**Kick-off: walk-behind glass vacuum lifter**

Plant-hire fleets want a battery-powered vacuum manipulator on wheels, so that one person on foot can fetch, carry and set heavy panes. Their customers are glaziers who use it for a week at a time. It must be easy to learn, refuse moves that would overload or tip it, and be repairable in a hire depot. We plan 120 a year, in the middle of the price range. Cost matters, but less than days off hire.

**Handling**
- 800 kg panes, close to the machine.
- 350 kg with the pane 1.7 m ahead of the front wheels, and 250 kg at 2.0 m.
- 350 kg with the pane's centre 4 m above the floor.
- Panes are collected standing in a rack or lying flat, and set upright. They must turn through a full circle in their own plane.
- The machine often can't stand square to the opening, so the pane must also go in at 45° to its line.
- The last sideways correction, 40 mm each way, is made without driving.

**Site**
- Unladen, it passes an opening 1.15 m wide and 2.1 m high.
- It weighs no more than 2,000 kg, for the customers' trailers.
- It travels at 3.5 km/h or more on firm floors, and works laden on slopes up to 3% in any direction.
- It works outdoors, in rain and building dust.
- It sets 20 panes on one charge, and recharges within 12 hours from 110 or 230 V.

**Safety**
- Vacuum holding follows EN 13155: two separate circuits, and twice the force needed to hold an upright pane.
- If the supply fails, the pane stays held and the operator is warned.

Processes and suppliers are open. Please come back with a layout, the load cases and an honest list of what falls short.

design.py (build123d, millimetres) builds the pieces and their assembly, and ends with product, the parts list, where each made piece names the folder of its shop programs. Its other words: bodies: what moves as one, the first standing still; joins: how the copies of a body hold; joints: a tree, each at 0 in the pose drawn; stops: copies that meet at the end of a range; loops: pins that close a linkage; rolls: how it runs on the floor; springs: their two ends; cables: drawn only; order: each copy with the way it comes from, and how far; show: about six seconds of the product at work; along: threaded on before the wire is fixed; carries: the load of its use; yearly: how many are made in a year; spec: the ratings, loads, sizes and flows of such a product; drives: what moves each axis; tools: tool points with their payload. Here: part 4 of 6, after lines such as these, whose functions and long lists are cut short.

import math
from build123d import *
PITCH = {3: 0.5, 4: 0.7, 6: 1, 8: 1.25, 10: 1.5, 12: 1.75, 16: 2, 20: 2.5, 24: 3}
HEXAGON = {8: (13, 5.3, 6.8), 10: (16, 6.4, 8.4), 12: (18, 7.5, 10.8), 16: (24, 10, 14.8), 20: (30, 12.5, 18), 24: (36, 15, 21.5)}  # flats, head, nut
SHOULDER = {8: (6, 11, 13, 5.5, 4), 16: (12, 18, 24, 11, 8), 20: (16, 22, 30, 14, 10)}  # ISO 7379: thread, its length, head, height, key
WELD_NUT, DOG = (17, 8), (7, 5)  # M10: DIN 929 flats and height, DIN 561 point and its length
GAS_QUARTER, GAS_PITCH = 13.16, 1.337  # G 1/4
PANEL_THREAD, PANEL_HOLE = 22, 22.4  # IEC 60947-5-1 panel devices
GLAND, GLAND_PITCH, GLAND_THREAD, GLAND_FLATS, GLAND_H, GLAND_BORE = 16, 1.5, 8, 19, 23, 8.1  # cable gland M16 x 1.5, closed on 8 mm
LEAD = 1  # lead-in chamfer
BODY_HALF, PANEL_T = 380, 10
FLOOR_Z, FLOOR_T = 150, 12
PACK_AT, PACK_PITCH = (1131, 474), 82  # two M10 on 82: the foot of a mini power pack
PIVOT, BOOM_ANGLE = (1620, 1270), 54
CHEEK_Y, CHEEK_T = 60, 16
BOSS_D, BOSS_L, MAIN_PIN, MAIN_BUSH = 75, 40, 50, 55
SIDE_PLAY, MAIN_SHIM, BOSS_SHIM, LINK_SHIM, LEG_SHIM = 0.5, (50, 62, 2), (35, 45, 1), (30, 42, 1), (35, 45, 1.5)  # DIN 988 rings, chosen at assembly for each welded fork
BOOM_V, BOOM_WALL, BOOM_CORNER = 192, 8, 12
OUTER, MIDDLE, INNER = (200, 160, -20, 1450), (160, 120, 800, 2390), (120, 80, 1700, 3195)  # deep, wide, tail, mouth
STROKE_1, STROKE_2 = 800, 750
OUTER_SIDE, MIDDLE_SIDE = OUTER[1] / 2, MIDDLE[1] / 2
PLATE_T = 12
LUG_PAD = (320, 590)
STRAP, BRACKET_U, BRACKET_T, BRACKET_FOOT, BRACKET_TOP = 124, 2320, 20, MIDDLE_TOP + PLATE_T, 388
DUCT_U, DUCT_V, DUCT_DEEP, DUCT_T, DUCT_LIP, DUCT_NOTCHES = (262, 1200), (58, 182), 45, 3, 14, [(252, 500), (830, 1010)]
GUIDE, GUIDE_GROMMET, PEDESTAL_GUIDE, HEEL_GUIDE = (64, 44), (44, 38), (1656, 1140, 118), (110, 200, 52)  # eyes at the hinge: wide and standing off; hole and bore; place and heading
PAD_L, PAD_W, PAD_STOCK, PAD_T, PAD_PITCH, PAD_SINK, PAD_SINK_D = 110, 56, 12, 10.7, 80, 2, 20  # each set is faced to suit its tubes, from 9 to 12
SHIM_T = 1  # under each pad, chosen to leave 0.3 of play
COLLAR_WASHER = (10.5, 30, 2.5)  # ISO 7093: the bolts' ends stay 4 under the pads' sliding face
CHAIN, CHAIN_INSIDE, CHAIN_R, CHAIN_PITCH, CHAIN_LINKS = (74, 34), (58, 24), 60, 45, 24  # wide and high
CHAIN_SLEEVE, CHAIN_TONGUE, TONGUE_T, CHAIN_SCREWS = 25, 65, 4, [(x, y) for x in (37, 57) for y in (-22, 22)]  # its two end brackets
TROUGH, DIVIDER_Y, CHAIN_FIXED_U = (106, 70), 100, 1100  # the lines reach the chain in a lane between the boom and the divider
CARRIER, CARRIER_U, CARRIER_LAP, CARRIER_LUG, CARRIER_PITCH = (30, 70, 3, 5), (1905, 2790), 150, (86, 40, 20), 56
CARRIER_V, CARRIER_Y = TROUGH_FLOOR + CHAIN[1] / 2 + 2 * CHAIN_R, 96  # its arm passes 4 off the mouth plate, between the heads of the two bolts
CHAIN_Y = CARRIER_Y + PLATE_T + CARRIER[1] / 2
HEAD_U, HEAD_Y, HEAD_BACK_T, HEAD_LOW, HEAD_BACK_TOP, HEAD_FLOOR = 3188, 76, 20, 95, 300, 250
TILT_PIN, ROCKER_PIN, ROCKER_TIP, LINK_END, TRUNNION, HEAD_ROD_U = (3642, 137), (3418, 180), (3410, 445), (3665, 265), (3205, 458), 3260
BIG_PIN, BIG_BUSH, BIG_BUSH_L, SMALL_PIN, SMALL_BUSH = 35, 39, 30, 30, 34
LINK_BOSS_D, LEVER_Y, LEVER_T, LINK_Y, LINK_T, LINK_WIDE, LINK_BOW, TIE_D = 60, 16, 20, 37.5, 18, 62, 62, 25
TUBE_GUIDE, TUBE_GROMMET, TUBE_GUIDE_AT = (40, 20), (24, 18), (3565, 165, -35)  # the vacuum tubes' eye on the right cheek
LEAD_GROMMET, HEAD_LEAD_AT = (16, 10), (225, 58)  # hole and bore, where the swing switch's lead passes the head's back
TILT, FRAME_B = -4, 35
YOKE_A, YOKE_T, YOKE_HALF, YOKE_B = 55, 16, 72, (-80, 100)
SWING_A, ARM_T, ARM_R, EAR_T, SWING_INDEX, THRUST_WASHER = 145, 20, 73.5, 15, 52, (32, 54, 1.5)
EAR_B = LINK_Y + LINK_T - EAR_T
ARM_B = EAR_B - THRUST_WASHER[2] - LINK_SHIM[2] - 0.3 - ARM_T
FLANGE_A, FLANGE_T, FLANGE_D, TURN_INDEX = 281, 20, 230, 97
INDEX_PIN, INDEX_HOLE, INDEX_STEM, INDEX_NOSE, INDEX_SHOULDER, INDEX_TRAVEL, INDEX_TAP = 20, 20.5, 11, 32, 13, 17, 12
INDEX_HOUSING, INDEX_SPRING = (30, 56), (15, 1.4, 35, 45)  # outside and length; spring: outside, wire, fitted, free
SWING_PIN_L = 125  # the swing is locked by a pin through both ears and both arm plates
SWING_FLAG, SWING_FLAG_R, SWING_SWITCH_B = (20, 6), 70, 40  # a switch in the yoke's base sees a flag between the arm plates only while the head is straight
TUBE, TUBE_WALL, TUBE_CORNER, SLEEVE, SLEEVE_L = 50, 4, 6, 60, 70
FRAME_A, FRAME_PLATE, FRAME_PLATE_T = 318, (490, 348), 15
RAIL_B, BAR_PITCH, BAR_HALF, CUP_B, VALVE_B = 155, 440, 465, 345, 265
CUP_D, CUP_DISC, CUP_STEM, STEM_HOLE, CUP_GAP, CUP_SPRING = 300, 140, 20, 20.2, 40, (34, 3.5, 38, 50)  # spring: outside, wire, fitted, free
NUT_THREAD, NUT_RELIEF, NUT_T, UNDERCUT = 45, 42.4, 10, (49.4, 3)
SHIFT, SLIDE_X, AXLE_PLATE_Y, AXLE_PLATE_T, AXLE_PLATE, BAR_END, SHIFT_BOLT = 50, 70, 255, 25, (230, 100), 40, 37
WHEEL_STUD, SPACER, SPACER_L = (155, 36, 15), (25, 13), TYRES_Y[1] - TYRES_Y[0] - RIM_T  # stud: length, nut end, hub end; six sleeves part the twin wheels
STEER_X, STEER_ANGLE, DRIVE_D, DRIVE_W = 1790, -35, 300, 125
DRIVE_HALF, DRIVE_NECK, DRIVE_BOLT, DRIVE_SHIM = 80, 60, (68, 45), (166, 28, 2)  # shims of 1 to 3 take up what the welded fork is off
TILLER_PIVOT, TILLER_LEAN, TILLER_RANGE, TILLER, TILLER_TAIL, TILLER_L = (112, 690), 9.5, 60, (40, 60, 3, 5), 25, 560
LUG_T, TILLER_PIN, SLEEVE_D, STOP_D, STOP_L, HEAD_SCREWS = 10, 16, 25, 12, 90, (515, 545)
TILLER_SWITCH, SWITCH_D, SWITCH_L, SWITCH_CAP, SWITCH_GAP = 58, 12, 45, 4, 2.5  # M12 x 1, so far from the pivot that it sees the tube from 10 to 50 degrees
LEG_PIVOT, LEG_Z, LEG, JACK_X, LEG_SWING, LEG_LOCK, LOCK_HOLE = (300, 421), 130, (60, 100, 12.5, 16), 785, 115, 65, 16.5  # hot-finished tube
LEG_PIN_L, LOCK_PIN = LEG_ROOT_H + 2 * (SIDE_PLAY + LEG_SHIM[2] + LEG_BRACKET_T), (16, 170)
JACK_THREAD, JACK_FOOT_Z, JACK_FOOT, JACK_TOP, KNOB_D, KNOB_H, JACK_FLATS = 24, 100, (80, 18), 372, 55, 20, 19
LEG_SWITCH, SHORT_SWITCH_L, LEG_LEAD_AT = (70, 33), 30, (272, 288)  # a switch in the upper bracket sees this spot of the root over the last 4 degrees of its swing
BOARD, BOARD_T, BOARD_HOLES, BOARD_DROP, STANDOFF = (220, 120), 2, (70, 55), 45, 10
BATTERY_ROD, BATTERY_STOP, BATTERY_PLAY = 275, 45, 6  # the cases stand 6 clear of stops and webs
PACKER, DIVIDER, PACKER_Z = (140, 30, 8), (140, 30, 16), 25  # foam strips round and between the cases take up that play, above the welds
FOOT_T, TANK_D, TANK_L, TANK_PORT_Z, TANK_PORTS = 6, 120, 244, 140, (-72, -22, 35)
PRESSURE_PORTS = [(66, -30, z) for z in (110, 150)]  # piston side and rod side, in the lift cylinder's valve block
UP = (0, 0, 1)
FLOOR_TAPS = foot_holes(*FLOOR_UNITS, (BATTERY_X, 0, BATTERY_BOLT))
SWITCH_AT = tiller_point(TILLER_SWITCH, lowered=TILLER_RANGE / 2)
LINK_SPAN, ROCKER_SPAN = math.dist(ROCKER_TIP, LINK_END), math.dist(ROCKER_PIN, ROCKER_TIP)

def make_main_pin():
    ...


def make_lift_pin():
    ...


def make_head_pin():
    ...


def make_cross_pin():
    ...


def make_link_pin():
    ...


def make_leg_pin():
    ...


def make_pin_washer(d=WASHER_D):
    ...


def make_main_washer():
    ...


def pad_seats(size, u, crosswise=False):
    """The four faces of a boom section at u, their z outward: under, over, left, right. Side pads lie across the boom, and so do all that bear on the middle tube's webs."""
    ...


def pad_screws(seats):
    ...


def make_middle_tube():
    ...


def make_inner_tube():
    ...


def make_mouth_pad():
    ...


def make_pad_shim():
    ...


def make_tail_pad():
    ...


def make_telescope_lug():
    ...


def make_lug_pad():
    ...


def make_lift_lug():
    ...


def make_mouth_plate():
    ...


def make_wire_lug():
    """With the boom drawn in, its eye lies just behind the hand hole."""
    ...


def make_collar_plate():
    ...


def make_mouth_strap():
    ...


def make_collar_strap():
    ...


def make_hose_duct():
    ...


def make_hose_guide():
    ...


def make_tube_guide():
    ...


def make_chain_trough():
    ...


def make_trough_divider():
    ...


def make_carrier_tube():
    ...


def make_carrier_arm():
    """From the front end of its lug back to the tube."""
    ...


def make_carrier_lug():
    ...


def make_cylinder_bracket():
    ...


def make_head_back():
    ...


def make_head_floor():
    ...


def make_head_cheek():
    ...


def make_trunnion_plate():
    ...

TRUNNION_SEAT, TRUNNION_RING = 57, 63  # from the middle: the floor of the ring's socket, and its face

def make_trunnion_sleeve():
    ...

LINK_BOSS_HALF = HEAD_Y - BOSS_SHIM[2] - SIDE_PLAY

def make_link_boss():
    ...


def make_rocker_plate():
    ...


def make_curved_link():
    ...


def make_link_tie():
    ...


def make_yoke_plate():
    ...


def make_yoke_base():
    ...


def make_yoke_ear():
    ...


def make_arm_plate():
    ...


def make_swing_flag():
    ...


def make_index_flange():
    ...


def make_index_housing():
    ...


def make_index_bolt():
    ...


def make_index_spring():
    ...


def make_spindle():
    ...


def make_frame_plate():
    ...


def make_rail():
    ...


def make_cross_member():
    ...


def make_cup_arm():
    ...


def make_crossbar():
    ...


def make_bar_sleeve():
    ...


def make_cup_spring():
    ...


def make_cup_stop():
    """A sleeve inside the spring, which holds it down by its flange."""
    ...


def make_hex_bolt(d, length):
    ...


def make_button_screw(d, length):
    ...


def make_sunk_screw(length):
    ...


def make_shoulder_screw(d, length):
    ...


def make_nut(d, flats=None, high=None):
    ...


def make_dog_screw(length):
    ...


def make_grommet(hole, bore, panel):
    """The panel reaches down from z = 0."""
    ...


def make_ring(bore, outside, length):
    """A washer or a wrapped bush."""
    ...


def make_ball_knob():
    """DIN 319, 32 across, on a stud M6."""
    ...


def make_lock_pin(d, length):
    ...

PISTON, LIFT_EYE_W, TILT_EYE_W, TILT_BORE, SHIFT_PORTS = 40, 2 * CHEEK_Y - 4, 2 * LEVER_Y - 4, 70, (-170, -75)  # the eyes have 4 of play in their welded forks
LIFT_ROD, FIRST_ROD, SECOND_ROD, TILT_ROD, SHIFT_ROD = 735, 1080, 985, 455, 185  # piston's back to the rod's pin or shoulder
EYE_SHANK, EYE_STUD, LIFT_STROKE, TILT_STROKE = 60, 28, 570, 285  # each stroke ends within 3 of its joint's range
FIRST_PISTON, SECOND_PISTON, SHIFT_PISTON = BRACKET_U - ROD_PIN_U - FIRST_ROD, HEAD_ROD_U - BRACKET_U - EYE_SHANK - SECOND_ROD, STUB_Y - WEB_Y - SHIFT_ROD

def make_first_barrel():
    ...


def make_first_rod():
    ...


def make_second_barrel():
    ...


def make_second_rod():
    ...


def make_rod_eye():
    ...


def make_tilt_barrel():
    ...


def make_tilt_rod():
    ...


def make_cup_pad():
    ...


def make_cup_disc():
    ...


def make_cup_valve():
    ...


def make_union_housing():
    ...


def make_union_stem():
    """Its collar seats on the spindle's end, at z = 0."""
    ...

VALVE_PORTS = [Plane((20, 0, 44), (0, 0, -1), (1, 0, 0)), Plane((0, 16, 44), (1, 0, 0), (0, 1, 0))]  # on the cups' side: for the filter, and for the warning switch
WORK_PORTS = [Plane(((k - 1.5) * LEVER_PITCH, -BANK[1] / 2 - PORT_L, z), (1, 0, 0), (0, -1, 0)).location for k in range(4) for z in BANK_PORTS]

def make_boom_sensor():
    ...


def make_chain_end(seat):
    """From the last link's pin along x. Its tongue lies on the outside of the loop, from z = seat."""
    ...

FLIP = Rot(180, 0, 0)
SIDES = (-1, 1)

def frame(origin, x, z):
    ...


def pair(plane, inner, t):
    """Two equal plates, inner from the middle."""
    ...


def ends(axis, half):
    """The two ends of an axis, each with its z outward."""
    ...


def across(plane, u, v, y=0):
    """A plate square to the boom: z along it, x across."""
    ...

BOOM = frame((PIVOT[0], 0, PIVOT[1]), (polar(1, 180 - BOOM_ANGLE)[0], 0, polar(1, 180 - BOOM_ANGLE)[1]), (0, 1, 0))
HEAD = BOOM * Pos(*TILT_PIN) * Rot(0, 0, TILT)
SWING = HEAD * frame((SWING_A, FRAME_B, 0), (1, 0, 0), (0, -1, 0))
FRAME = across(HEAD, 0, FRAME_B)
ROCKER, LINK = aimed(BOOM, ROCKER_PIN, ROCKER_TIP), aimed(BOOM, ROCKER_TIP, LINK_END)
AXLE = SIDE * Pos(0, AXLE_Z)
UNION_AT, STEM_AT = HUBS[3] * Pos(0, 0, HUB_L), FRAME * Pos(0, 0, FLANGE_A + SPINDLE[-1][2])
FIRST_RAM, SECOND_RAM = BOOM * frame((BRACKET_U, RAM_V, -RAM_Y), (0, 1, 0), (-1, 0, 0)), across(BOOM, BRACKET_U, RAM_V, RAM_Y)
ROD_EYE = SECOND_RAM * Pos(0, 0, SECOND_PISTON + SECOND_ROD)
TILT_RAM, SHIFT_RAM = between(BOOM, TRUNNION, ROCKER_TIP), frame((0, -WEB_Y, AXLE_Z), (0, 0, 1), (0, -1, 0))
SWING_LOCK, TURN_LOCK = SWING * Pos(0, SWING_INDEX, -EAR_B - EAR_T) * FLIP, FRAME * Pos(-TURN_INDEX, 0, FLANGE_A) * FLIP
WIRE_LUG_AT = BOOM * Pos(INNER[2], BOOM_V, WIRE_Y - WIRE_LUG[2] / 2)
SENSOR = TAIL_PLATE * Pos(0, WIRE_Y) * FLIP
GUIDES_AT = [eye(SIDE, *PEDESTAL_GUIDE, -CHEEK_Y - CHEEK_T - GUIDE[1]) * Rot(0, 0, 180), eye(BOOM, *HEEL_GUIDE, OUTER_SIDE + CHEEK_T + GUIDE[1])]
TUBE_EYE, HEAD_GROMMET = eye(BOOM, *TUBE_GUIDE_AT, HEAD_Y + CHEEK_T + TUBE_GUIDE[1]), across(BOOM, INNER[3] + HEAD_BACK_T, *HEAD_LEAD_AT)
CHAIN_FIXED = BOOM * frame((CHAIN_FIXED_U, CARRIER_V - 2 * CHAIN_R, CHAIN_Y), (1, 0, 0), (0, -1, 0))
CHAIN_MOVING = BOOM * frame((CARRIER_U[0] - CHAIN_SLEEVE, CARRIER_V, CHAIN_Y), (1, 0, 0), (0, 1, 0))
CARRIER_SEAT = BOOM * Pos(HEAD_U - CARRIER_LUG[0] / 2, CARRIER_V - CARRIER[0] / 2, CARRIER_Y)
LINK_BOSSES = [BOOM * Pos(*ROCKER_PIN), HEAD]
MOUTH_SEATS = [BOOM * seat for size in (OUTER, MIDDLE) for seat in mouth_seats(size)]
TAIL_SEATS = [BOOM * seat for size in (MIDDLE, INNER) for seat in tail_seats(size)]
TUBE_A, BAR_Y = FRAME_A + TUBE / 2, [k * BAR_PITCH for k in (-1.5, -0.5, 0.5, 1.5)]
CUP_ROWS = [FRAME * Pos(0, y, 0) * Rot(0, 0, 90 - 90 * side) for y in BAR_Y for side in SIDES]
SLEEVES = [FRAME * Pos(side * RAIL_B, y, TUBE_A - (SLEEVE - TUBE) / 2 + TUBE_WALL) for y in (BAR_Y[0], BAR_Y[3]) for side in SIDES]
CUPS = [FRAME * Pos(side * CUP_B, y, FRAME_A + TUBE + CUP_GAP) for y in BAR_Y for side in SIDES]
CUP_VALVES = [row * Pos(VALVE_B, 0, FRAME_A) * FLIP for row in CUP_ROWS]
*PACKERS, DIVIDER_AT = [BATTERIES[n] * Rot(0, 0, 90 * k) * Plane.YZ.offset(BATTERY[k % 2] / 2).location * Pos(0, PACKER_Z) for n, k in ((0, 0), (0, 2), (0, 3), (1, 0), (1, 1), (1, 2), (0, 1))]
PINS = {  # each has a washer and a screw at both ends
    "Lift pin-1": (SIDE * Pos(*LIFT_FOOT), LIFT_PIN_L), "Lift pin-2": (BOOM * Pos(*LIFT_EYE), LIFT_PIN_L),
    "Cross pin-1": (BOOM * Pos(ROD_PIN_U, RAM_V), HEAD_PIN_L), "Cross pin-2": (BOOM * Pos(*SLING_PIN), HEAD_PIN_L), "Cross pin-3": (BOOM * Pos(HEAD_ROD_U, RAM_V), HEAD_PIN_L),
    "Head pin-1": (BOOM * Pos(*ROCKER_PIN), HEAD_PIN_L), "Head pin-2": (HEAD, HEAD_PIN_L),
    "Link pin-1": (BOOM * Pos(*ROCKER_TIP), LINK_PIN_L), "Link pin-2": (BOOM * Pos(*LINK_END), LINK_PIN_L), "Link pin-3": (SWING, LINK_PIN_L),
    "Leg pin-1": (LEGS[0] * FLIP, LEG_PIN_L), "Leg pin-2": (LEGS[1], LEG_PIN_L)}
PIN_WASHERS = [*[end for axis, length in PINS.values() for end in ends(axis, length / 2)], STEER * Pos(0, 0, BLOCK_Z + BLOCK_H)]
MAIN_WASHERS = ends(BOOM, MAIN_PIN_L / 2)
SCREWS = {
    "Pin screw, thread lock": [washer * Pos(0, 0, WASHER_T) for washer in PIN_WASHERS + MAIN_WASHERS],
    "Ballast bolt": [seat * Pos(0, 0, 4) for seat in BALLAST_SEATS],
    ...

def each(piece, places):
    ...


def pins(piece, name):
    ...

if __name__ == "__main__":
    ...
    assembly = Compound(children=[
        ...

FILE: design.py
        *each(make_telescope_lug(), pair(BOOM, OUTER_SIDE, PLATE_T)),  # Telescope lug
        BOOM * pad_seats(OUTER, sum(LUG_PAD) / 2)[0] * make_lug_pad(),  # Lug pad-1
        *each(make_lift_lug(), pair(BOOM, CHEEK_Y, CHEEK_T)),  # Lift lug
        *each(make_mouth_plate(), pair(BOOM, OUTER_SIDE, PLATE_T)),  # Mouth plate
        *each(make_mouth_strap(), MOUTH_SEATS[:2]),  # Mouth strap
        SENSOR * make_boom_sensor(),  # Boom sensor-1
        *each(make_button_screw(6, 12), SCREWS["Sensor screw"]),  # Sensor screw
        BOOM * frame((sum(DUCT_U) / 2, sum(DUCT_V) / 2, -OUTER_SIDE - DUCT_DEEP), (0, 1, 0), UP) * make_hose_duct(),  # Hose duct-1
        *each(make_hose_guide(), GUIDES_AT),  # Hose guide
        *each(make_grommet(*GUIDE_GROMMET, PANEL_T), [guide * Pos(0, 0, PANEL_T) for guide in GUIDES_AT]),  # Guide grommet
        BOOM * frame((sum(DUCT_U) / 2, DUCT_V[0], OUTER_SIDE + TROUGH[0] / 2), UP, (0, 1, 0)) * make_chain_trough(),  # Chain trough-1
        BOOM * Pos(0, 0, DIVIDER_Y) * make_trough_divider(),  # Trough divider-1
        CHAIN_FIXED * make_chain_end(CHAIN[1] / 2 - TONGUE_T),  # Chain fixed end-1
        CHAIN_MOVING * make_chain_end(CARRIER[0] / 2),  # Chain moving end-1
        *each(make_button_screw(4, 8), SCREWS["Chain screw, thread lock"]),  # Chain screw, thread lock
        BOOM * Pos(CARRIER_U[0], CARRIER_V, CHAIN_Y) * make_carrier_tube(),  # Carrier tube-1
        CARRIER_SEAT * make_carrier_arm(),  # Carrier arm-1
        CARRIER_SEAT * Pos(0, 0, -CARRIER_LUG[2]) * make_carrier_lug(),  # Carrier lug-1
        *each(make_button_screw(10, 25), SCREWS["Carrier screw, thread lock"]),  # Carrier screw, thread lock
        BOOM * make_middle_tube(),  # Middle tube-1
        *each(make_collar_plate(), pair(BOOM, MIDDLE_SIDE, PLATE_T)),  # Collar plate
        *each(make_collar_strap(), MOUTH_SEATS[4:6]),  # Collar strap
        across(BOOM, BRACKET_U, BRACKET_FOOT) * make_cylinder_bracket(),  # Cylinder bracket-1
        BOOM * make_inner_tube(),  # Inner tube-1
        WIRE_LUG_AT * make_wire_lug(),  # Wire lug-1
        *each(make_mouth_pad(), [seat * Pos(0, 0, -BOOM_WALL - SHIM_T - PAD_T) for seat in MOUTH_SEATS]),  # Mouth pad
        *each(make_tail_pad(), [seat * Pos(0, 0, SHIM_T) for seat in TAIL_SEATS]),  # Tail pad
        *each(make_pad_shim(), [*[seat * Pos(0, 0, -BOOM_WALL - SHIM_T) for seat in MOUTH_SEATS], *TAIL_SEATS]),  # Pad shim
        *each(make_ring(*COLLAR_WASHER), [seat * Pos(0, 0, PLATE_T) for seat in pad_screws(MOUTH_SEATS)]),  # Collar washer
        *each(make_hex_bolt(10, 30), SCREWS["Collar bolt, thread lock"]),  # Collar bolt, thread lock
        *each(make_sunk_screw(16), SCREWS["Tail pad screw, thread lock"]),  # Tail pad screw, thread lock
        FIRST_RAM * make_first_barrel(),  # First telescope barrel-1
        FIRST_RAM * Pos(0, 0, FIRST_PISTON) * make_first_rod(),  # First telescope rod-1
        FIRST_RAM * Pos(0, 0, -BRACKET_T) * FLIP * make_nut(24),  # Barrel nut-1
        SECOND_RAM * make_second_barrel(),  # Second telescope barrel-1
        ROD_EYE * Pos(0, 0, -SECOND_ROD) * make_second_rod(),  # Second telescope rod-1
        ROD_EYE * make_rod_eye(),  # Rod eye-1
        SECOND_RAM * Pos(0, 0, BRACKET_T) * make_nut(40, 50, 12),  # Nose nut-1

        across(BOOM, INNER[3], HEAD_LOW) * make_head_back(),  # Head back-1
        BOOM * frame((INNER[3] + HEAD_BACK_T, HEAD_LOW, 0), (1, 0, 0), (0, 1, 0)) * make_head_floor(),  # Head floor-1
        *each(make_head_cheek(), pair(BOOM, HEAD_Y, CHEEK_T)),  # Head cheek
        HEAD_GROMMET * make_grommet(*LEAD_GROMMET, HEAD_BACK_T),  # Head grommet-1
        TUBE_EYE * make_tube_guide(),  # Tube guide-1
        TUBE_EYE * Pos(0, 0, PANEL_T) * make_grommet(*TUBE_GROMMET, PANEL_T),  # Tube grommet-1
        *each(make_trunnion_plate(), pair(BOOM, HEAD_Y - PLATE_T, PLATE_T)),  # Trunnion plate
        *each(make_ring(SMALL_PIN, SMALL_BUSH, PLATE_T), ends(BOOM * Pos(*TRUNNION), HEAD_Y - PLATE_T)),  # Trunnion bush
        *each(make_trunnion_sleeve(), ends(BOOM * Pos(*TRUNNION), TRUNNION_SEAT)),  # Trunnion sleeve
        *each(make_hex_bolt(16, 40), SCREWS["Trunnion bolt, thread lock"]),  # Trunnion bolt, thread lock
        TILT_RAM * make_tilt_barrel(),  # Tilt barrel-1
        TILT_RAM * Pos(0, 0, math.dist(TRUNNION, ROCKER_TIP) - TILT_ROD) * make_tilt_rod(),  # Tilt rod-1
        *each(make_link_boss(), LINK_BOSSES),  # Link boss
        *each(make_ring(BIG_PIN, BIG_BUSH, BIG_BUSH_L), [end for boss in LINK_BOSSES for end in ends(boss, LINK_BOSS_HALF - LEAD - BIG_BUSH_L)]),  # Boss bush
        *each(make_ring(*BOSS_SHIM), [end for boss in LINK_BOSSES for end in ends(boss, HEAD_Y - BOSS_SHIM[2])]),  # Boss shim
        *each(make_rocker_plate(), pair(ROCKER, LEVER_Y, LEVER_T)),  # Rocker plate
        *each(make_curved_link(), pair(LINK, LINK_Y, LINK_T)),  # Curved link
        LINK * Pos(LINK_SPAN / 2, LINK_BOW) * make_link_tie(),  # Link tie-1
        *each(make_yoke_plate(), pair(HEAD, LEVER_Y, LEVER_T)),  # Yoke plate
        across(HEAD, YOKE_A, sum(YOKE_B) / 2) * make_yoke_base(),  # Yoke base-1
        *each(make_yoke_ear(), [SWING * Pos(0, 0, z) for z in (-EAR_B - EAR_T, EAR_B)]),  # Yoke ear
        *each(make_arm_plate(), [SWING * Pos(0, 0, z) for z in (-ARM_B - ARM_T, ARM_B)]),  # Arm plate
        across(HEAD, SWING_A - SWING_FLAG_R, FRAME_B) * make_swing_flag(),  # Swing flag-1
        *each(make_ring(SMALL_PIN, SMALL_BUSH, LEVER_T), [*ends(BOOM * Pos(*ROCKER_TIP), LEVER_Y), *ends(BOOM * Pos(*LINK_END), LEVER_Y), *ends(SWING, ARM_B)]),  # Lever bush
        FRAME * Pos(0, 0, FLANGE_A) * make_index_flange(),  # Index flange-1
        FRAME * Pos(0, 0, FLANGE_A) * make_spindle(),  # Spindle-1
        *each(make_ring(*THRUST_WASHER), ends(SWING, EAR_B - LINK_SHIM[2] - THRUST_WASHER[2])),  # Thrust washer
        *each(make_ring(*LINK_SHIM), [*ends(SWING, EAR_B - LINK_SHIM[2]), *[end for at in (ROCKER_TIP, LINK_END) for end in ends(BOOM * Pos(*at), LINK_Y - LINK_SHIM[2])]]),  # Link shim
        SWING_LOCK * make_lock_pin(INDEX_PIN, SWING_PIN_L),  # Swing lock pin-1
        TURN_LOCK * make_index_housing(),  # Index housing-1
        TURN_LOCK * make_index_bolt(),  # Index bolt-1
        TURN_LOCK * Pos(0, 0, INDEX_SHOULDER) * make_index_spring(),  # Index spring-1
        TURN_LOCK * Pos(0, 0, INDEX_HOUSING[1]) * make_ball_knob(),  # Index knob-1
        STEM_AT * make_union_stem(),  # Rotary union stem-1
        UNION_AT * make_union_housing(),  # Rotary union housing-1
        *each(make_button_screw(4, 16), SCREWS["Union screw"]),  # Union screw

        FRAME * Pos(0, 0, FRAME_A - FRAME_PLATE_T) * make_frame_plate(),  # Frame plate-1
        *each(make_rail(), [FRAME * Pos(side * RAIL_B, 0, TUBE_A) * Rot(0, 0, 90) for side in SIDES]),  # Rail
        *each(make_cross_member(), [FRAME * Pos(0, k * BAR_PITCH, TUBE_A) for k in (-1, -0.5, 0.5, 1)]),  # Cross member
        *each(make_cup_arm(), [row * Pos(0, 0, TUBE_A) for row in CUP_ROWS[2:6]]),  # Cup arm
        *each(make_bar_sleeve(), SLEEVES),  # Bar sleeve
        *each(make_crossbar(), [FRAME * Pos(0, y, TUBE_A) for y in (BAR_Y[0], BAR_Y[3])]),  # Crossbar
        *each(make_nut(10, *WELD_NUT), [sleeve * Pos(0, 0, -SLEEVE / 2) * FLIP for sleeve in SLEEVES]),  # Weld nut
        *each(make_dog_screw(25), SCREWS["Clamp screw"]),  # Clamp screw
        *each(make_cup_pad(), CUPS),  # Suction cup
        *each(make_cup_disc(), CUPS),  # Cup disc
        *each(make_cup_spring(), [cup * Pos(0, 0, -CUP_SPRING[2]) for cup in CUPS]),  # Cup spring
        *each(make_cup_stop(), [cup * Pos(0, 0, -CUP_GAP) for cup in CUPS]),  # Cup stop
        *each(make_shoulder_screw(CUP_STEM, TUBE + CUP_GAP), SCREWS["Cup stem"]),  # Cup stem
        *each(make_cup_valve(), CUP_VALVES),  # Cup valve
        *each(make_button_screw(4, 8), SCREWS["Valve screw"]),  # Valve screw

        BOOM * make_main_pin(),  # Main pin-1
        *pins(make_lift_pin(), "Lift pin"),  # Lift pin
        *pins(make_cross_pin(), "Cross pin"),  # Cross pin
        *pins(make_head_pin(), "Head pin"),  # Head pin
        *pins(make_link_pin(), "Link pin"),  # Link pin
        *pins(make_leg_pin(), "Leg pin"),  # Leg pin
        *each(make_pin_washer(), PIN_WASHERS),  # Pin washer
        *each(make_main_washer(), MAIN_WASHERS),  # Main washer
        *each(make_sunk_screw(25), SCREWS["Pin screw, thread lock"]),  # Pin screw, thread lock
    ])


# ======== The product

YELLOW, GREY, ZINC = "#f4a60c paint", "#3b3e3c paint", "zinc steel"
S355, S235, DC01, SHAFT, C45, ALLOY = "structural steel S355", "mild steel S235", "steel DC01", "hardened shaft steel", "steel C45", "alloy steel 42CrMo4"
LINED = "mild steel strip with sintered bronze and PTFE lining"


def made(material, finish, *names):
    return {name: {"folder": name.lower().replace(" ", "_"), "material": material, "finish": finish} for name in names}


def bought(name, material, finish, grams, *threads):
    return {"bought": name, "material": material, "finish": finish, "grams": grams, **({"threads": list(threads)} if threads else {})}


def thread(male, d, start, end, pitch=None):
    start, end = ([0, 0, z] if isinstance(z, (int, float)) else list(z) for z in (start, end))
    return {"male": male, "d": d, "pitch": pitch or PITCH[d], "from": start, "to": end}


def stud(d, length, pitch=None):
    return thread(True, d, 0, -length, pitch)


def shoulder_screw(d, length):
    size, tail = SHOULDER[d][:2]
    return bought(f"shoulder screw ISO 7379 {d} x {length}, M{size}, zinc flake coated, thread lock", "steel 12.9", ZINC, round(0.0072 * d * d * (length + tail)), thread(True, size, -length, -length - tail))

def bush(bore, outside, length):
    return bought(f"wrapped composite bush {bore} x {outside} x {length}", LINED, "bronze", round(0.0059 * (outside ** 2 - bore ** 2) * length))


def shim(bore, outside, t):
    return bought(f"shim ring {bore} x {outside} x {t}, steel, DIN 988", "steel", "bright steel", round(0.0062 * (outside ** 2 - bore ** 2) * t, 1))


BEARING = "taper roller bearing 30210, 50 x 90 x 21.75"
FRONT_WHEEL = "solid tyre wheel 4.00-8, 400 x 100, six holes on 140, 950 kg"
WHEEL_DRIVE = "wheel drive 300 x 125: motor 24 V 1.2 kW 2200 rpm with Hall encoder, gearbox 30:1, spring brake 16 N m"
TILLER_UNIT = "tiller head 24 V with throttles, belly switch, horn button, charge indicator and brass inserts M8"
FOAM_STRIP = "self-adhesive closed-cell foam strip {1} x {2}, {0} long"
GAS_SPRING = "gas spring 8/18 with square-necked eyes, 285 long, stroke 100, 400 N"
VALVE_BANK = ("four-spool load-sensing hydraulic valve with spring-centred hand levers, 10 l/min, bypass pressure compensator in the inlet, stroke stops and a sealed direction switch on each spool, "
              "relief at 190 bar, and a 24 V dump valve that is open without power")
ENERGY_CHAIN = "energy chain {} x {} inside".format(*CHAIN_INSIDE)
CUP = "vacuum suction cup 300 mm, flat, EPDM on an aluminium disc, M16 female, 4200 N at -60 kPa"
UNION = "two-passage rotary union for vacuum, with flange and torque pin, two barbs for 8 mm tube, four outlets to a passage"
LIFT_CYLINDER = f"hydraulic cylinder 80/45 x {LIFT_STROKE}, bushed eyes for 35 mm pins, counterbalance valve with manual lowering, 210 bar"
FIRST_CYLINDER = f"hydraulic cylinder 50/30 x {STROKE_1}, stud M24, eye for a 30 mm pin, holding valve, 210 bar"
SECOND_CYLINDER = f"hydraulic cylinder 40/25 x {STROKE_2}, nose M40x1.5, rod stud M20x1.5, holding valve, 210 bar"
TILT_CYLINDER = f"hydraulic cylinder {TILT_BORE}/32 x {TILT_STROKE}, front trunnion, eye for a 30 mm pin, holding valve, 210 bar"
SHIFT_CYLINDER = f"hydraulic cylinder 40/25 x {2 * SHIFT}, front flange, stud M16, 210 bar"
PANEL_STUD, GAS_STUD = stud(PANEL_THREAD, 14, 1.5), stud(GAS_QUARTER, 10, GAS_PITCH)
PACK_HOLES = [thread(False, 10, (x * PACK_PITCH / 2, 0, 0), (x * PACK_PITCH / 2, 20, 0)) for x in SIDES]

PIECES = {
    **made(S355, YELLOW, "Floor", "Chassis web", "Nose plate", "Rear bulkhead", "Deck", "Side panel", "Access panel", "Bay front", "Bay back", "Pedestal cheek", "Pedestal web", "Pivot boss", "Slide boss", "Battery stop",
           "Leg bracket", "Leg stop", "Leg rib", "Leg tie", "Leg root", "Leg tube", "Jack block", "Stop pin", "Steering stop", "Axle plate", "Stub axle", "Outer tube", "Tail plate", "Heel cheek", "Heel ring", "Telescope lug", "Lug pad", "Lift lug",
           "Mouth plate", "Mouth strap", "Hose guide", "Link boss", "Rocker plate", "Curved link", "Link tie", "Yoke plate", "Yoke base", "Yoke ear", "Arm plate", "Swing flag", "Index flange", "Index housing", "Spindle",
           "Frame plate", "Rail", "Cross member", "Cup arm", "Bar sleeve", "Crossbar"),
    **made(S355, GREY, "Middle tube", "Collar plate", "Collar strap", "Cylinder bracket", "Inner tube", "Head back", "Head floor", "Head cheek", "Trunnion plate", "Tube guide", "Wire lug",
           "Carrier tube", "Carrier arm", "Carrier lug"),
    **made(ALLOY, GREY, "Kingpin"),  # quenched and tempered bar, as sold
    **made(S355, GREY, "Kingpin cap", "Fork crown", "Fork leg", "Tiller block", "Tiller lug", "Tiller tube", "Tiller sleeve", "Strut boss", "Bearing hub", "Battery clamp"),
    **made(S355, "grey paint", "Wheel hub"),
    **made(S355, ZINC, "Bar washer", "Wheel spacer"),
    **made(S235, GREY, "Ballast slab", "Box bracket", "Valve lid", "Control lid", "Box floor", "Hose duct", "Chain trough", "Trough divider"),
    **made("foam", "black rubber", "Box seal"),  # closed-cell EPDM, self-adhesive
    **made(DC01, GREY, "Hood crown", "Left shoulder", "Right shoulder", "Hood skirt", "Nose side", "Box cover"),
    **made(SHAFT, "chrome", "Slide bar", "Main pin", "Lift pin", "Cross pin", "Head pin", "Link pin", "Index bolt"),
    **made(ALLOY, "chrome", "Leg pin"),  # quenched, tempered and ground bar, as sold
    **made(C45, ZINC, "Pin washer", "Main washer", "Trunnion sleeve", "Jack knob", "Cup stop"),
    **made("acetal (POM)", "black plastic", "Mouth pad", "Tail pad"),
    **made("stainless steel 304", "stainless steel", "Cup spring", "Index spring", "Pad shim", "Drive shim"),
    **made("FR4", "green", "Relay board"),
    **made(S355, YELLOW, "Cross rib"),
    **{name: {"bought": size} for name, size in {
        "Ballast bolt": "ISO4017 M20x220", "Ballast nut": "ISO4032 M20", "Hood screw": "ISO7380 M6x12", "Box screw": "ISO7380 M6x10", "Beacon nut": "ISO7040 M12",
        "Battery rod": f"ROD M8x{BATTERY_ROD}", "Battery nut": "ISO7040 M8", "Panel screw": "ISO7380 M10x25", "Unit screw, thread lock": "ISO4762 M8x16", "Bank bolt": "ISO4762 M10x130", "Bracket bolt": "ISO4762 M10x20",
        "Board screw": "ISO7380 M3x6", "Bar bolt, thread lock": "ISO4017 M16x40", "Shift screw, thread lock": "ISO4762 M8x25", "Hub bolt, thread lock": "ISO4762 M12x30", "Drive bolt, thread lock": "ISO4762 M12x35",
        "Tiller nut": "ISO7040 M12", "Head screw": "ISO7380 M8x16", "Knob screw, thread lock": "ISO4026 M8x16", "Collar bolt, thread lock": "ISO4017 M10x30", "Earth screw": "ISO7380 M6x8",
        "Tail pad screw, thread lock": "ISO10642 M8x16", "Trunnion bolt, thread lock": "ISO4017 M16x40", "Valve screw": "ISO7380 M4x8", "Pin screw, thread lock": "ISO10642 M8x25",
        "Sensor screw": "ISO7380 M6x12", "Union screw": "ISO7380 M4x16", "Chain screw, thread lock": "ISO7380 M4x8", "Carrier screw, thread lock": "ISO7380 M10x25"}.items()},
    "Wheel nut": {"bought": "ISO7040 M12", "finish": "blackened steel"},
    "Wheel stud, thread lock": bought(f"stud M12, {WHEEL_STUD[0]} long over all, 10.9, thread lock", "steel 10.9", "blackened steel", 132,
                                      stud(12, WHEEL_STUD[1]), thread(True, 12, WHEEL_STUD[2] - WHEEL_STUD[0], -WHEEL_STUD[0])),
    "Collar washer": bought("large washer ISO 7093 M10 x 30", "steel", ZINC, 12),
    "Main shim": shim(*MAIN_SHIM), "Boss shim": shim(*BOSS_SHIM), "Link shim": shim(*LINK_SHIM), "Leg shim": shim(*LEG_SHIM),
    "Bar wiper": bought("rod wiper 50 x 60 x 7 in a steel case, nbr", "rubber NBR", "black rubber", 12),
    "Panel plug": bought("snap-in plug for a 60 mm hole in 10 mm plate", "LDPE", "black plastic", 10),
    "Cable gland": bought("nylon screw-in gland M16x1.5 without locknut, closed on 8 mm, IP68", "pa6", "black plastic", 6.4, stud(GLAND, GLAND_THREAD, GLAND_PITCH)),
    "Lead gland": bought("nylon screw-in gland M16x1.5 without locknut, with an insert for two leads of 4 mm", "pa6", "black plastic", 6.4, stud(GLAND, GLAND_THREAD, GLAND_PITCH)),
    "Switch nut": bought("lock nut M12x1", "brass", "nickel", 4.5, thread(False, SWITCH_D, 0, 4, 1)),
    "Ballast washer": bought("large washer ISO 7093 M20 x 60", "steel", ZINC, 77),
    "Barrel nut": bought("hexagon nut M24", "steel", ZINC, 110, thread(False, 24, 0, HEXAGON[24][2])),
    "Nose nut": bought("lock nut M40x1.5", "steel", ZINC, 85, thread(False, 40, 0, 12, 1.5)),
    "Clamp screw": bought("hexagon set screw with dog point DIN 561 M10 x 25, thread lock", "steel", ZINC, 20, stud(10, 25 - DOG[1])),
    "Weld nut": bought("hexagon weld nut DIN 929 M10", S235, YELLOW, 10, thread(False, 10, 0, WELD_NUT[1])),
    "Earth lug": bought("ring lug M6 on a serrated washer", "brass", "brass", 1.4),
    "Thrust washer": bought("composite thrust washer 32 x 54 x 1.5", LINED, "bronze", 16),
    "Index knob": bought("ball knob DIN 319, 32, with stud M6, thread lock", "bakelite on a steel stud", "black plastic", 25, stud(6, 9)),
    "Tiller grommet": {**bought("rubber grommet for a 20 mm hole, 20 x 15, 3 mm panel", "rubber", "black rubber", 2.17), "flexible": True},
    "Guide grommet": bought("rubber grommet for a 44 mm hole, 44 x 38, 10 mm panel", "rubber EPDM", "black rubber", 8),
    "Tube grommet": bought("rubber grommet for a 24 mm hole, 24 x 18, 10 mm panel", "rubber EPDM", "black rubber", 4),
    "Head grommet": bought("rubber grommet for a 16 mm hole, 16 x 10, 20 mm panel", "rubber EPDM", "black rubber", 4),
    "Chain fixed end": bought(f"fixed end bracket with its {ENERGY_CHAIN}, bend radius {CHAIN_R}, {CHAIN_LINKS} snap-open links at a pitch of {CHAIN_PITCH}", "pa6", "black plastic", 55),
    "Chain moving end": bought(f"moving end bracket for an {ENERGY_CHAIN}", "pa6", "black plastic", 60),
    "Bulkhead grommet": bought("rubber grommet for a 60 mm hole, 60 x 50, 16 mm panel", "rubber EPDM", "black rubber", 23),
    "Panel nut": bought("panel nut M22x1.5", "pa6", "grey plastic", 3, thread(False, PANEL_THREAD, 0, 6, 1.5)),
    "Bearing nut": bought("self-locking slotted nut GUK M45x1.5", "steel", ZINC, 130, thread(False, NUT_THREAD, 0, NUT_T, 1.5)),
    "Standoff": bought("male-female hexagon standoff M3 x 10 + 5", "brass", "brass", 2, stud(3, 5), thread(False, 3, STANDOFF, STANDOFF - 7)),
    "Kingpin key": bought("parallel key DIN6885 A 12 x 8 x 40", C45, "bright steel", 28),
    "Tiller pivot": shoulder_screw(TILLER_PIN, 90), "Strut stud": shoulder_screw(8, 12), "Cup stem": shoulder_screw(CUP_STEM, TUBE + CUP_GAP),
    "Pivot bush": bush(MAIN_PIN, MAIN_BUSH, BOSS_L), "Boss bush": bush(BIG_PIN, BIG_BUSH, BIG_BUSH_L),
    "Lever bush": bush(SMALL_PIN, SMALL_BUSH, LEVER_T), "Trunnion bush": bush(SMALL_PIN, SMALL_BUSH, PLATE_T),
    "Bearing cup": bought(BEARING, "bearing steel 100Cr6", "ground steel", 178), "Bearing cone": bought(BEARING, "bearing steel 100Cr6", "ground steel", 362),
    "Shaft seal": bought("rotary shaft seal 70 x 90 x 10, type A, nbr", "rubber NBR", "black rubber", 55),
    "Hub cap": bought("press-in hub cap 90", "steel", ZINC, 220),
    "Tyre": bought(FRONT_WHEEL, "rubber NR", "black rubber", 9000), "Rim": bought(FRONT_WHEEL, "steel", "grey paint", 3300),
    "Drive motor": bought(WHEEL_DRIVE, "steel", "dark grey paint", 30000,
                          *[thread(False, 12, (x * DRIVE_BOLT[0], DRIVE_BOLT[1], z * DRIVE_HALF), (x * DRIVE_BOLT[0], DRIVE_BOLT[1], z * (DRIVE_HALF - 16))) for x in SIDES for z in SIDES]),
    "Drive wheel": bought(WHEEL_DRIVE, "polyurethane on cast iron", "#4a4a46 rubber", 14000),
    "Tiller head": bought(TILLER_UNIT, "pa6", "black plastic", 1900, *[thread(False, 8, (17, 0, z - TILLER_L), (1, 0, z - TILLER_L)) for z in HEAD_SCREWS]),
    "Belly switch": bought(TILLER_UNIT, "pa6", "#c8323c plastic", 90), "Throttle": bought(TILLER_UNIT, "pa6", "#e8703c plastic", 35),
    "Gas spring tube": bought(GAS_SPRING, "steel", "black paint", 108), "Gas spring rod": bought(GAS_SPRING, "steel", "chrome", 76),
    "Lock pin": bought("detent pin {} x {} with knob".format(*LOCK_PIN), "steel", ZINC, 300),
    "Swing lock pin": bought(f"detent pin {INDEX_PIN} x {SWING_PIN_L} with knob, hardened, 400 kN in double shear", "stainless steel 420", "stainless steel", 380),
    "Jack spindle": bought("levelling foot 80 with spindle M24 x 250, 19 across flats, hexagon socket 12 in its end", "steel", ZINC, 1250, thread(True, JACK_THREAD, JACK_FOOT[1], JACK_TOP - JACK_FOOT_Z)),
    "Load limiter": bought("load moment limiter 24 V with two-axis tilt sensor, six analogue and sixteen switch inputs, six monitored outputs 3 A, IP67", "aluminium", "black plastic", 700),
    "Strain sensor": bought("bolt-on strain sensor with amplifier, 24 V, 4 to 20 mA, IP67", "stainless steel", "stainless steel", 55),
    "Pressure sensor": bought("pressure transmitter G1/4, 0 to 250 bar, 4 to 20 mA", "stainless steel", "stainless steel", 90, GAS_STUD),
    "Boom sensor": bought("draw-wire length sensor 2.3 m with angle sensor, 24 V, IP67", "aluminium", "black plastic", 550),
    "Tiller switch": bought("inductive proximity switch M12x1, range 4, 24 V, make, IP67", "brass", "nickel", 25, thread(True, SWITCH_D, 0, SWITCH_L - SWITCH_CAP, 1)),
    "Position switch": bought("short inductive proximity switch M12x1, flush, range 4, 24 V, make, IP67", "brass", "nickel", 18, thread(True, SWITCH_D, 0, SHORT_SWITCH_L - SWITCH_CAP, 1)),
    "Lift barrel": bought(LIFT_CYLINDER, "steel", GREY, 20000, *[thread(False, GAS_QUARTER, port, Vector(port) + (0, 12, 0), GAS_PITCH) for port in PRESSURE_PORTS]),
    "Lift rod": bought(LIFT_CYLINDER, "steel, hard chromed", "chrome", 12000),
    "First telescope barrel": bought(FIRST_CYLINDER, "steel", GREY, 8200, stud(24, BRACKET_T + 28)), "First telescope rod": bought(FIRST_CYLINDER, "steel, hard chromed", "chrome", 6700),
    "Second telescope barrel": bought(SECOND_CYLINDER, "steel", GREY, 5900, thread(True, 40, 0, BRACKET_T + 16, 1.5)),
    "Second telescope rod": bought(SECOND_CYLINDER, "steel, hard chromed", "chrome", 4200, thread(True, 20, SECOND_ROD, SECOND_ROD + EYE_STUD, 1.5)),
    "Rod eye": bought("screw-on rod eye M20x1.5 for a 30 mm pin", "steel", GREY, 520, thread(False, 20, 0, EYE_STUD + 4, 1.5)),
    "Tilt barrel": bought(TILT_CYLINDER, "steel", GREY, 8000, *[thread(False, 16, (0, y * TRUNNION_SEAT, 0), (0, y * (TRUNNION_RING - 23), 0)) for y in SIDES]),
    "Tilt rod": bought(TILT_CYLINDER, "steel, hard chromed", "chrome", 4200),
    "Shift barrel": bought(SHIFT_CYLINDER, "steel", GREY, 1900), "Shift rod": bought(SHIFT_CYLINDER, "steel, hard chromed", "chrome", 980, thread(True, 16, SHIFT_ROD, SHIFT_ROD + 20)),
    "Power pack": bought("hydraulic power pack 24 V 2.0 kW with start solenoid and thermal switch, gear pump 2.1 cm3, 190 bar, tank 10 l", "steel", "black paint", 24000, *PACK_HOLES),
    "Valve bank": bought(VALVE_BANK, "cast iron", "black paint", 11800, *[thread(False, GAS_QUARTER, port.position, port.position + (0, 12, 0), GAS_PITCH) for port in WORK_PORTS]),
    "Valve lever": bought(VALVE_BANK, "steel", "black", 100),
    "Battery": bought("sealed lead-acid battery 12 V 150 Ah, M8 terminals", "lead in ABS", "grey plastic", 44000),
    "Battery packer": bought(FOAM_STRIP.format(*PACKER), "foam", "black rubber", 5), "Battery divider": bought(FOAM_STRIP.format(*DIVIDER), "foam", "black rubber", 10),
    "Charger": bought("on-board charger 110 to 230 V, 24 V 20 A, IP65, with mains and output fuses and drive interlock", "aluminium", "aluminium", 2600, *PACK_HOLES),
    "Mains inlet": bought("panel inlet 250 V 10 A for a 22 mm hole, two poles and earth, IP67, with cap", "pa6", "black plastic", 30, PANEL_STUD),
    "Traction controller": bought("traction controller 24 V 150 A with brake, contactor and horn outputs, and inputs for tiller switch, creep speed and the release of each direction", "aluminium", "black plastic", 1700),
    "Main contactor": bought("DC contactor 24 V 300 A with suppressor", "pa6", "black plastic", 650),
    "Main fuse": bought("fuse holder with 300 A strip fuse", "pa6", "black plastic", 160),
    "Fuse block": bought("two-way fuse holder with strip fuses of 15 A and 30 A", "pa6", "black plastic", 130),
    "Horn": bought("disc horn 24 V 1.5 A on a foot", "steel", "black paint", 280),
    "Isolator": bought("two-pole battery isolator switch 300 A, surface mounted", "pa6", "black plastic", 280),
    "Beacon": bought("LED beacon with buzzer 24 V 5 W, stud M12", "pc", "#e8402a plastic", 260, stud(12, 18)),
    "Emergency stop button": bought("emergency stop button 22 mm, 40 mm head, twist release, 2 NC, 24 V 6 A, IP67", "pa6", "red plastic", 60, PANEL_STUD),
    "Key switch": bought("key switch 22 mm with one make contact, 24 V 6 A", "pa6", "black plastic", 58, PANEL_STUD),
    "Release button": bought("flush push button 22 mm with two make contacts and one break contact, 24 V 5 A", "pa6", "black plastic", 48, PANEL_STUD),
    "Attach button": bought("flush push button 22 mm with one make contact, 24 V 5 A", "pa6", "green plastic", 36, PANEL_STUD),
    "Vacuum gauge": bought("panel vacuum gauge 50, -1 to 0 bar, back entry with elbow", "stainless steel", "stainless steel", 90, PANEL_STUD),
    "Vacuum alarm": bought("panel sounder with flashing LED, 22 mm, 9 V 30 mA, 95 dB, IP65", "pa6", "red plastic", 25, PANEL_STUD),
    "Vacuum tank": bought("vacuum reservoir 2.4 l on a foot, three ports G1/4", "steel", "grey paint", 2500,
                          *[thread(False, GAS_QUARTER, (x, 0, TANK_PORT_Z), (x, 0, TANK_PORT_Z - 12), GAS_PITCH) for x in TANK_PORTS]),
    "Vacuum pump": bought("diaphragm vacuum pump 24 V 48 W, 32 l/min, with suppressor", "aluminium", "aluminium", 2000),
    "Vacuum switch": bought("vacuum switch G1/4, on at -65 kPa, off at -75 kPa", "stainless steel", "stainless steel", 170, GAS_STUD),
    "Warning switch": bought("vacuum-operated contact G1/4, 24 V, closed beyond -60 kPa", "brass", "brass", 110, GAS_STUD),
    "Check valve": bought("check valve G1/4 for 8 mm tube", "brass", "brass", 70, GAS_STUD),
    "Release valve": bought("3/2 impulse valve G1/4 with two coils 24 V 6 W and a position contact, stays as it is without power", "brass", "brass", 480, GAS_STUD,
                            *[thread(False, GAS_QUARTER, port.origin, port.origin - port.z_dir * 12, GAS_PITCH) for port in VALVE_PORTS]),
    "Vacuum filter": bought("vacuum line filter G1/4 with screw-on bowl", "brass", "brass", 220, GAS_STUD),
    "Rotary union stem": bought(UNION, "stainless steel", "stainless steel", 180), "Rotary union housing": bought(UNION, "aluminium", "aluminium", 350),
    "Suction cup": bought(CUP, "rubber EPDM", "#a9ada8 rubber", 1500), "Cup disc": bought(CUP, "aluminium", "aluminium", 450, thread(False, 16, 0, 24)),
    "Cup valve": bought("mini ball valve for 8 mm tube, T handle, foot for two M4", "brass", "black plastic", 80)}
PIECES["Floor"]["threads"] = [thread(False, 8, (*at, FLOOR_T), (*at, 0)) for at in FLOOR_TAPS]
PIECES["Tiller lug"]["threads"] = [thread(False, SWITCH_D, (*SWITCH_AT, LUG_T), (*SWITCH_AT, 0), 1)]


def point(place, x=0, y=0, z=0):
    return [round(c, 3) for c in (place * Pos(x, y, z)).position]


def toward(place, x=0, y=0, z=1):
    return [round(c, 6) for c in (place * Pos(x, y, z)).position - place.position]


def named(name, *numbers):
    """Copies by their numbers; a pair in brackets is a run of them."""
    return [f"{name}-{k}" for n in numbers for k in (range(n[0], n[1] + 1) if isinstance(n, tuple) else [n])]


def one(*names):
    return [f"{name}-1" for name in names]


def both(*names):
    return [f"{name}-{k}" for name in names for k in (1, 2)]


def pin_ends(pin):
    first = 2 * list(PINS).index(pin) + 1
    return first, first + 1


def pin_sets(*names):
    return [copy for pin in names for copy in (pin, *named("Pin washer", pin_ends(pin)), *named("Pin screw, thread lock", pin_ends(pin)))]


def wheel_body(k):
    run = (2 * k - 1, 2 * k)
    return [f"Wheel hub-{k}", f"Shaft seal-{k}", f"Hub cap-{k}", *named("Bearing cup", run), *named("Tyre", run), *named("Rim", run),
            *[copy for name in ("Wheel stud, thread lock", "Wheel spacer", "Wheel nut") for copy in named(name, (6 * k - 5, 6 * k))]]


HANDS, PANEL_COPIES = ((1, "left"), (2, "right")), {1: "Side panel-1", 2: "Access panel-1"}
LEVERS = ("lift lever", "shift lever", "telescope lever", "tilt lever")
BODIES = {
    "chassis": one("Floor"),
    "front axle": [*both("Slide bar", "Axle plate", "Stub axle", "Bearing nut"), "Shift rod-1", *named("Bar washer", (1, 4)), *named("Bar bolt, thread lock", (1, 4)), *named("Bearing cone", (1, 4))],
    **{f"{hand} wheel": wheel_body(k) for k, hand in HANDS},
    "fork": [*one("Kingpin", "Kingpin cap", "Fork crown", "Drive motor", "Kingpin key", "Tiller block", "Tiller pivot", "Tiller nut", "Strut stud", "Tiller switch", "Switch nut"),
             *both("Fork leg", "Drive shim", "Tiller lug", "Stop pin"), *named("Drive bolt, thread lock", (1, 4)), *named("Bearing cone", 5, 6), "Bearing nut-3", "Pin washer-25", "Pin screw, thread lock-25"],
    "drive wheel": one("Drive wheel"),
    "tiller": [*one("Tiller tube", "Tiller grommet", "Tiller sleeve", "Strut boss", "Tiller head", "Belly switch"), *both("Throttle", "Head screw"), "Strut stud-2"],
    "gas spring rod": one("Gas spring rod"), "gas spring tube": one("Gas spring tube"),
    **{f"{hand} leg": [f"Leg root-{k}", f"Leg tube-{k}", f"Jack block-{k}", f"Strain sensor-{k}", *named("Sensor screw", 2 * k + 1, 2 * k + 2)] for k, hand in HANDS},
    **{f"{hand} lock pin": [f"Lock pin-{k}"] for k, hand in HANDS},
    **{f"{hand} jack": [f"Jack spindle-{k}", f"Jack knob-{k}", f"Knob screw, thread lock-{k}"] for k, hand in HANDS},
    **{name: [f"Valve lever-{k}"] for k, name in enumerate(LEVERS, 1)},
    "lift barrel": ["Lift barrel-1", *both("Pressure sensor")], "lift rod": one("Lift rod"),
    "outer boom": [*one("Outer tube", "Tail plate", "Lug pad", "Main pin", "First telescope rod", "Boom sensor", "Hose duct", "Chain trough", "Trough divider", "Chain fixed end"),
                   "Hose guide-2", "Guide grommet-2", *named("Chain screw, thread lock", (1, 4)),
                   *both("Heel cheek", "Heel ring", "Telescope lug", "Lift lug", "Mouth plate", "Main washer", "Main shim", "Mouth strap", "Sensor screw"),
                   *named("Mouth pad", (1, 4)), *named("Pad shim", (1, 4)), *named("Collar washer", (1, 8)), *named("Collar bolt, thread lock", (1, 8)),
                   *named("Pin screw, thread lock", 26, 27), *pin_sets("Lift pin-2", "Cross pin-1", "Cross pin-2")],
    "middle boom": [*one("Middle tube", "Cylinder bracket", "First telescope barrel", "Second telescope barrel", "Barrel nut", "Nose nut"), *both("Collar plate", "Collar strap"),
                    *named("Mouth pad", (5, 8)), *named("Pad shim", (5, 12)), *named("Collar washer", (9, 16)), *named("Collar bolt, thread lock", (9, 16)), *named("Tail pad", (1, 4)), *named("Tail pad screw, thread lock", (1, 8))],
    "inner boom": [*one("Inner tube", "Head back", "Head floor", "Second telescope rod", "Rod eye", "Wire lug", "Tube guide", "Tube grommet", "Head grommet"), *both("Head cheek", "Trunnion plate", "Trunnion bush"),
                   *one("Carrier tube", "Carrier arm", "Carrier lug", "Chain moving end"), *both("Carrier screw, thread lock"), *named("Chain screw, thread lock", (5, 8)), *named("Boss shim", (1, 4)),
                   *named("Tail pad", (5, 8)), *named("Pad shim", (13, 16)), *named("Tail pad screw, thread lock", (9, 16)), *pin_sets("Cross pin-3", "Head pin-1", "Head pin-2")],
    "tilt barrel": ["Tilt barrel-1", *both("Trunnion sleeve", "Trunnion bolt, thread lock")], "tilt rod": one("Tilt rod"),
    "rocker": ["Link boss-1", *both("Rocker plate", "Boss bush", "Lever bush")],
    "link": ["Link tie-1", *both("Curved link"), *named("Link shim", (3, 6)), *pin_sets("Link pin-1", "Link pin-2")],
    "yoke": ["Link boss-2", "Yoke base-1", "Position switch-3", "Switch nut-4", *both("Yoke plate", "Yoke ear", "Thrust washer", "Link shim"), *named("Boss bush", 3, 4), *named("Lever bush", 3, 4), *pin_sets("Link pin-3")],
    "swing lock": one("Swing lock pin"),
    "arm": [*one("Index flange", "Swing flag", "Spindle", "Rotary union stem", "Index housing", "Index spring"), *both("Arm plate"), *named("Lever bush", 5, 6), *named("Bearing cone", 7, 8), "Bearing nut-4"],
    "turn lock": one("Index bolt", "Index knob"),
    "cup frame": [*one("Frame plate", "Rotary union housing"), *both("Rail", "Crossbar"), "Bearing hub-2", "Shaft seal-4", *named("Bearing cup", 7, 8), *named("Hub bolt, thread lock", (7, 12)),
                  *[copy for name in ("Cross member", "Cup arm", "Bar sleeve", "Weld nut", "Clamp screw", "Union screw") for copy in named(name, (1, 4))],
                  *named("Cup spring", (1, 8)), *named("Cup stop", (1, 8)), *named("Cup valve", (1, 8)), *named("Valve screw", (1, 16))],
    **{f"cup {k}": [f"{name}-{k}" for name in ("Suction cup", "Cup disc", "Cup stem")] for k in range(1, 9)}}


def welds(base, *others):
    return [[copy, base, "weld"] for copy in others]


def pressed(base, *others):
    return [[copy, base, "press"] for copy in others]


HUB_COPIES, BOSS_COPIES = both("Wheel hub", "Bearing hub"), [*named("Slide boss", (1, 4)), *both("Pivot boss")]
JOINS = [
    *welds("Floor-1", *PANEL_COPIES.values(), *both("Chassis web", "Bay front", "Bay back", "Pedestal cheek", "Battery stop", "Leg rib"), *one("Rear bulkhead", "Cross rib", "Leg tie")),
    *welds("Deck-1", *both("Chassis web", "Pedestal cheek", "Steering stop"), "Rear bulkhead-1"),
    *welds("Rear bulkhead-1", *both("Pedestal cheek")),
    *[join for k, hand in HANDS for join in (
        *welds(f"Chassis web-{k}", *one("Nose plate", "Rear bulkhead", "Cross rib"), f"Bay front-{k}", f"Bay back-{k}", f"Leg rib-{k}", *named("Slide boss", k, k + 2)),
        *welds(PANEL_COPIES[k], f"Bay front-{k}", f"Bay back-{k}", f"Leg rib-{k}", "Leg tie-1", *named("Leg bracket", 2 * k - 1, 2 * k)),
        *welds(f"Pedestal cheek-{k}", *both("Pedestal web"), f"Pivot boss-{k}"),
        *welds(f"Leg stop-{k}", *named("Leg bracket", 2 * k - 1, 2 * k)), *welds(f"Leg tube-{k}", f"Jack block-{k}"),
        *welds(f"Leg tube-{k}", f"Leg root-{k}"),  # full-penetration butt weld all round, under a 6 mm fillet: MAG, G 46 wire, the solid root warmed to 150 C; tested by ultrasound
        *welds(f"{hand.title()} shoulder-1", "Hood crown-1", f"Hood skirt-{k}", f"Nose side-{k}"),
        *welds(f"Axle plate-{k}", f"Stub axle-{k}"), *welds(f"Tiller lug-{k}", "Tiller block-1", *both("Stop pin")),
        *welds(f"Heel cheek-{k}", f"Heel ring-{k}"), *welds(f"Mouth plate-{k}", "Mouth strap-1"), *welds(f"Collar plate-{k}", *both("Collar strap"), "Cylinder bracket-1"),
        *welds(f"Head cheek-{k}", *one("Head back", "Head floor"), f"Trunnion plate-{k}"),
        *welds(f"Rail-{k}", "Frame plate-1", *named("Cross member", (1, 4)), *named("Cup arm", k, k + 2), *named("Bar sleeve", k, k + 2)),
        *pressed(f"Trunnion plate-{k}", f"Trunnion bush-{k}"), *pressed(f"Link boss-{k}", *named("Boss bush", 2 * k - 1, 2 * k)), *pressed(f"Wheel hub-{k}", f"Hub cap-{k}"))],
    *welds("Pedestal cheek-2", "Hose guide-1"), *welds("Heel cheek-2", "Hose guide-2"), *welds("Head cheek-2", *one("Tube guide", "Carrier lug")), *welds("Inner tube-1", "Wire lug-1"),
    *welds("Chain trough-1", "Trough divider-1"), *welds("Carrier tube-1", "Carrier arm-1"), *welds("Swing flag-1", *both("Arm plate")),
    *welds("Box bracket-1", "Valve lid-1"), *welds("Box bracket-2", *one("Control lid", "Box floor")), ["Box seal-1", "Box floor-1", "glue"], ["Box seal-2", "Control lid-1", "glue"],
    *welds("Fork crown-1", "Kingpin-1", *both("Fork leg")), *welds("Tiller tube-1", *one("Tiller sleeve", "Strut boss")), *welds("Tiller block-1", "Kingpin cap-1"),
    *welds("Outer tube-1", *one("Tail plate", "Lug pad", "Hose duct", "Chain trough"), *both("Mouth strap", "Heel cheek", "Telescope lug", "Mouth plate")), *welds("Lug pad-1", *both("Lift lug")),
    *welds("Middle tube-1", *both("Collar plate", "Collar strap")), *welds("Collar strap-2", "Cylinder bracket-1"), *welds("Head back-1", *one("Inner tube", "Head floor")),
    *welds("Link boss-1", *both("Rocker plate")), *welds("Link tie-1", *both("Curved link")), *welds("Link boss-2", *both("Yoke plate")), *welds("Yoke base-1", *both("Yoke plate", "Yoke ear")),
    *welds("Index flange-1", "Spindle-1", "Index housing-1", *both("Arm plate")), *welds("Frame plate-1", *named("Cross member", 2, 3)),
    *[[f"Weld nut-{k}", f"Bar sleeve-{k}", "weld"] for k in range(1, 5)],
    *[[f"Pivot bush-{k}", boss, "press"] for k, boss in enumerate(BOSS_COPIES, 1)],
    *[join for k in range(1, 5) for join in pressed(f"Slide boss-{k}", *named("Bar wiper", 2 * k - 1, 2 * k))],
    *[[f"Lever bush-{k + 1}", plate, "press"] for k, plate in enumerate(both("Rocker plate", "Yoke plate", "Arm plate"))],
    *[join for k, hub in enumerate(HUB_COPIES, 1) for join in pressed(hub, f"Shaft seal-{k}", *named("Bearing cup", 2 * k - 1, 2 * k))],
    ["Panel plug-1", "Access panel-1", "snap"], *[[f"Battery packer-{k + 1}", f"Battery-{k // 3 + 1}", "glue"] for k in range(len(PACKERS))], ["Battery divider-1", "Battery-1", "glue"]]


def joint(name, kind, on, moves, place, limits=None, **words):
    """A joint at a place's origin, about or along its z."""
    return {"name": name, "type": kind, "on": on, "moves": moves, "at": point(place), "axis": toward(place), **({"range": list(limits)} if limits else {}), **words}


def loop(first, second, place):
    return {"between": [first, second], "at": point(place), "axis": toward(place)}


LIFT_RANGE, TILT_RANGE, STEER_RANGE = (-20 - BOOM_ANGLE, 60 - BOOM_ANGLE), (-95, 35), (-90 - STEER_ANGLE, 90 - STEER_ANGLE)
JACK_RANGE = [360 * rise / PITCH[JACK_THREAD] for rise in (-JACK_FOOT_Z, LEG_Z - JACK_FOOT_Z - JACK_FOOT[1])]  # down to level ground; in a hollow it goes 22 further, to its knob
LOCK_OUT, SWING_OUT = LOCK_PIN[1] + 5, SWING_PIN_L + 5
JOINTS = [
    joint("side shift", "slide", "chassis", "front axle", AXLE, (-SHIFT, SHIFT)),
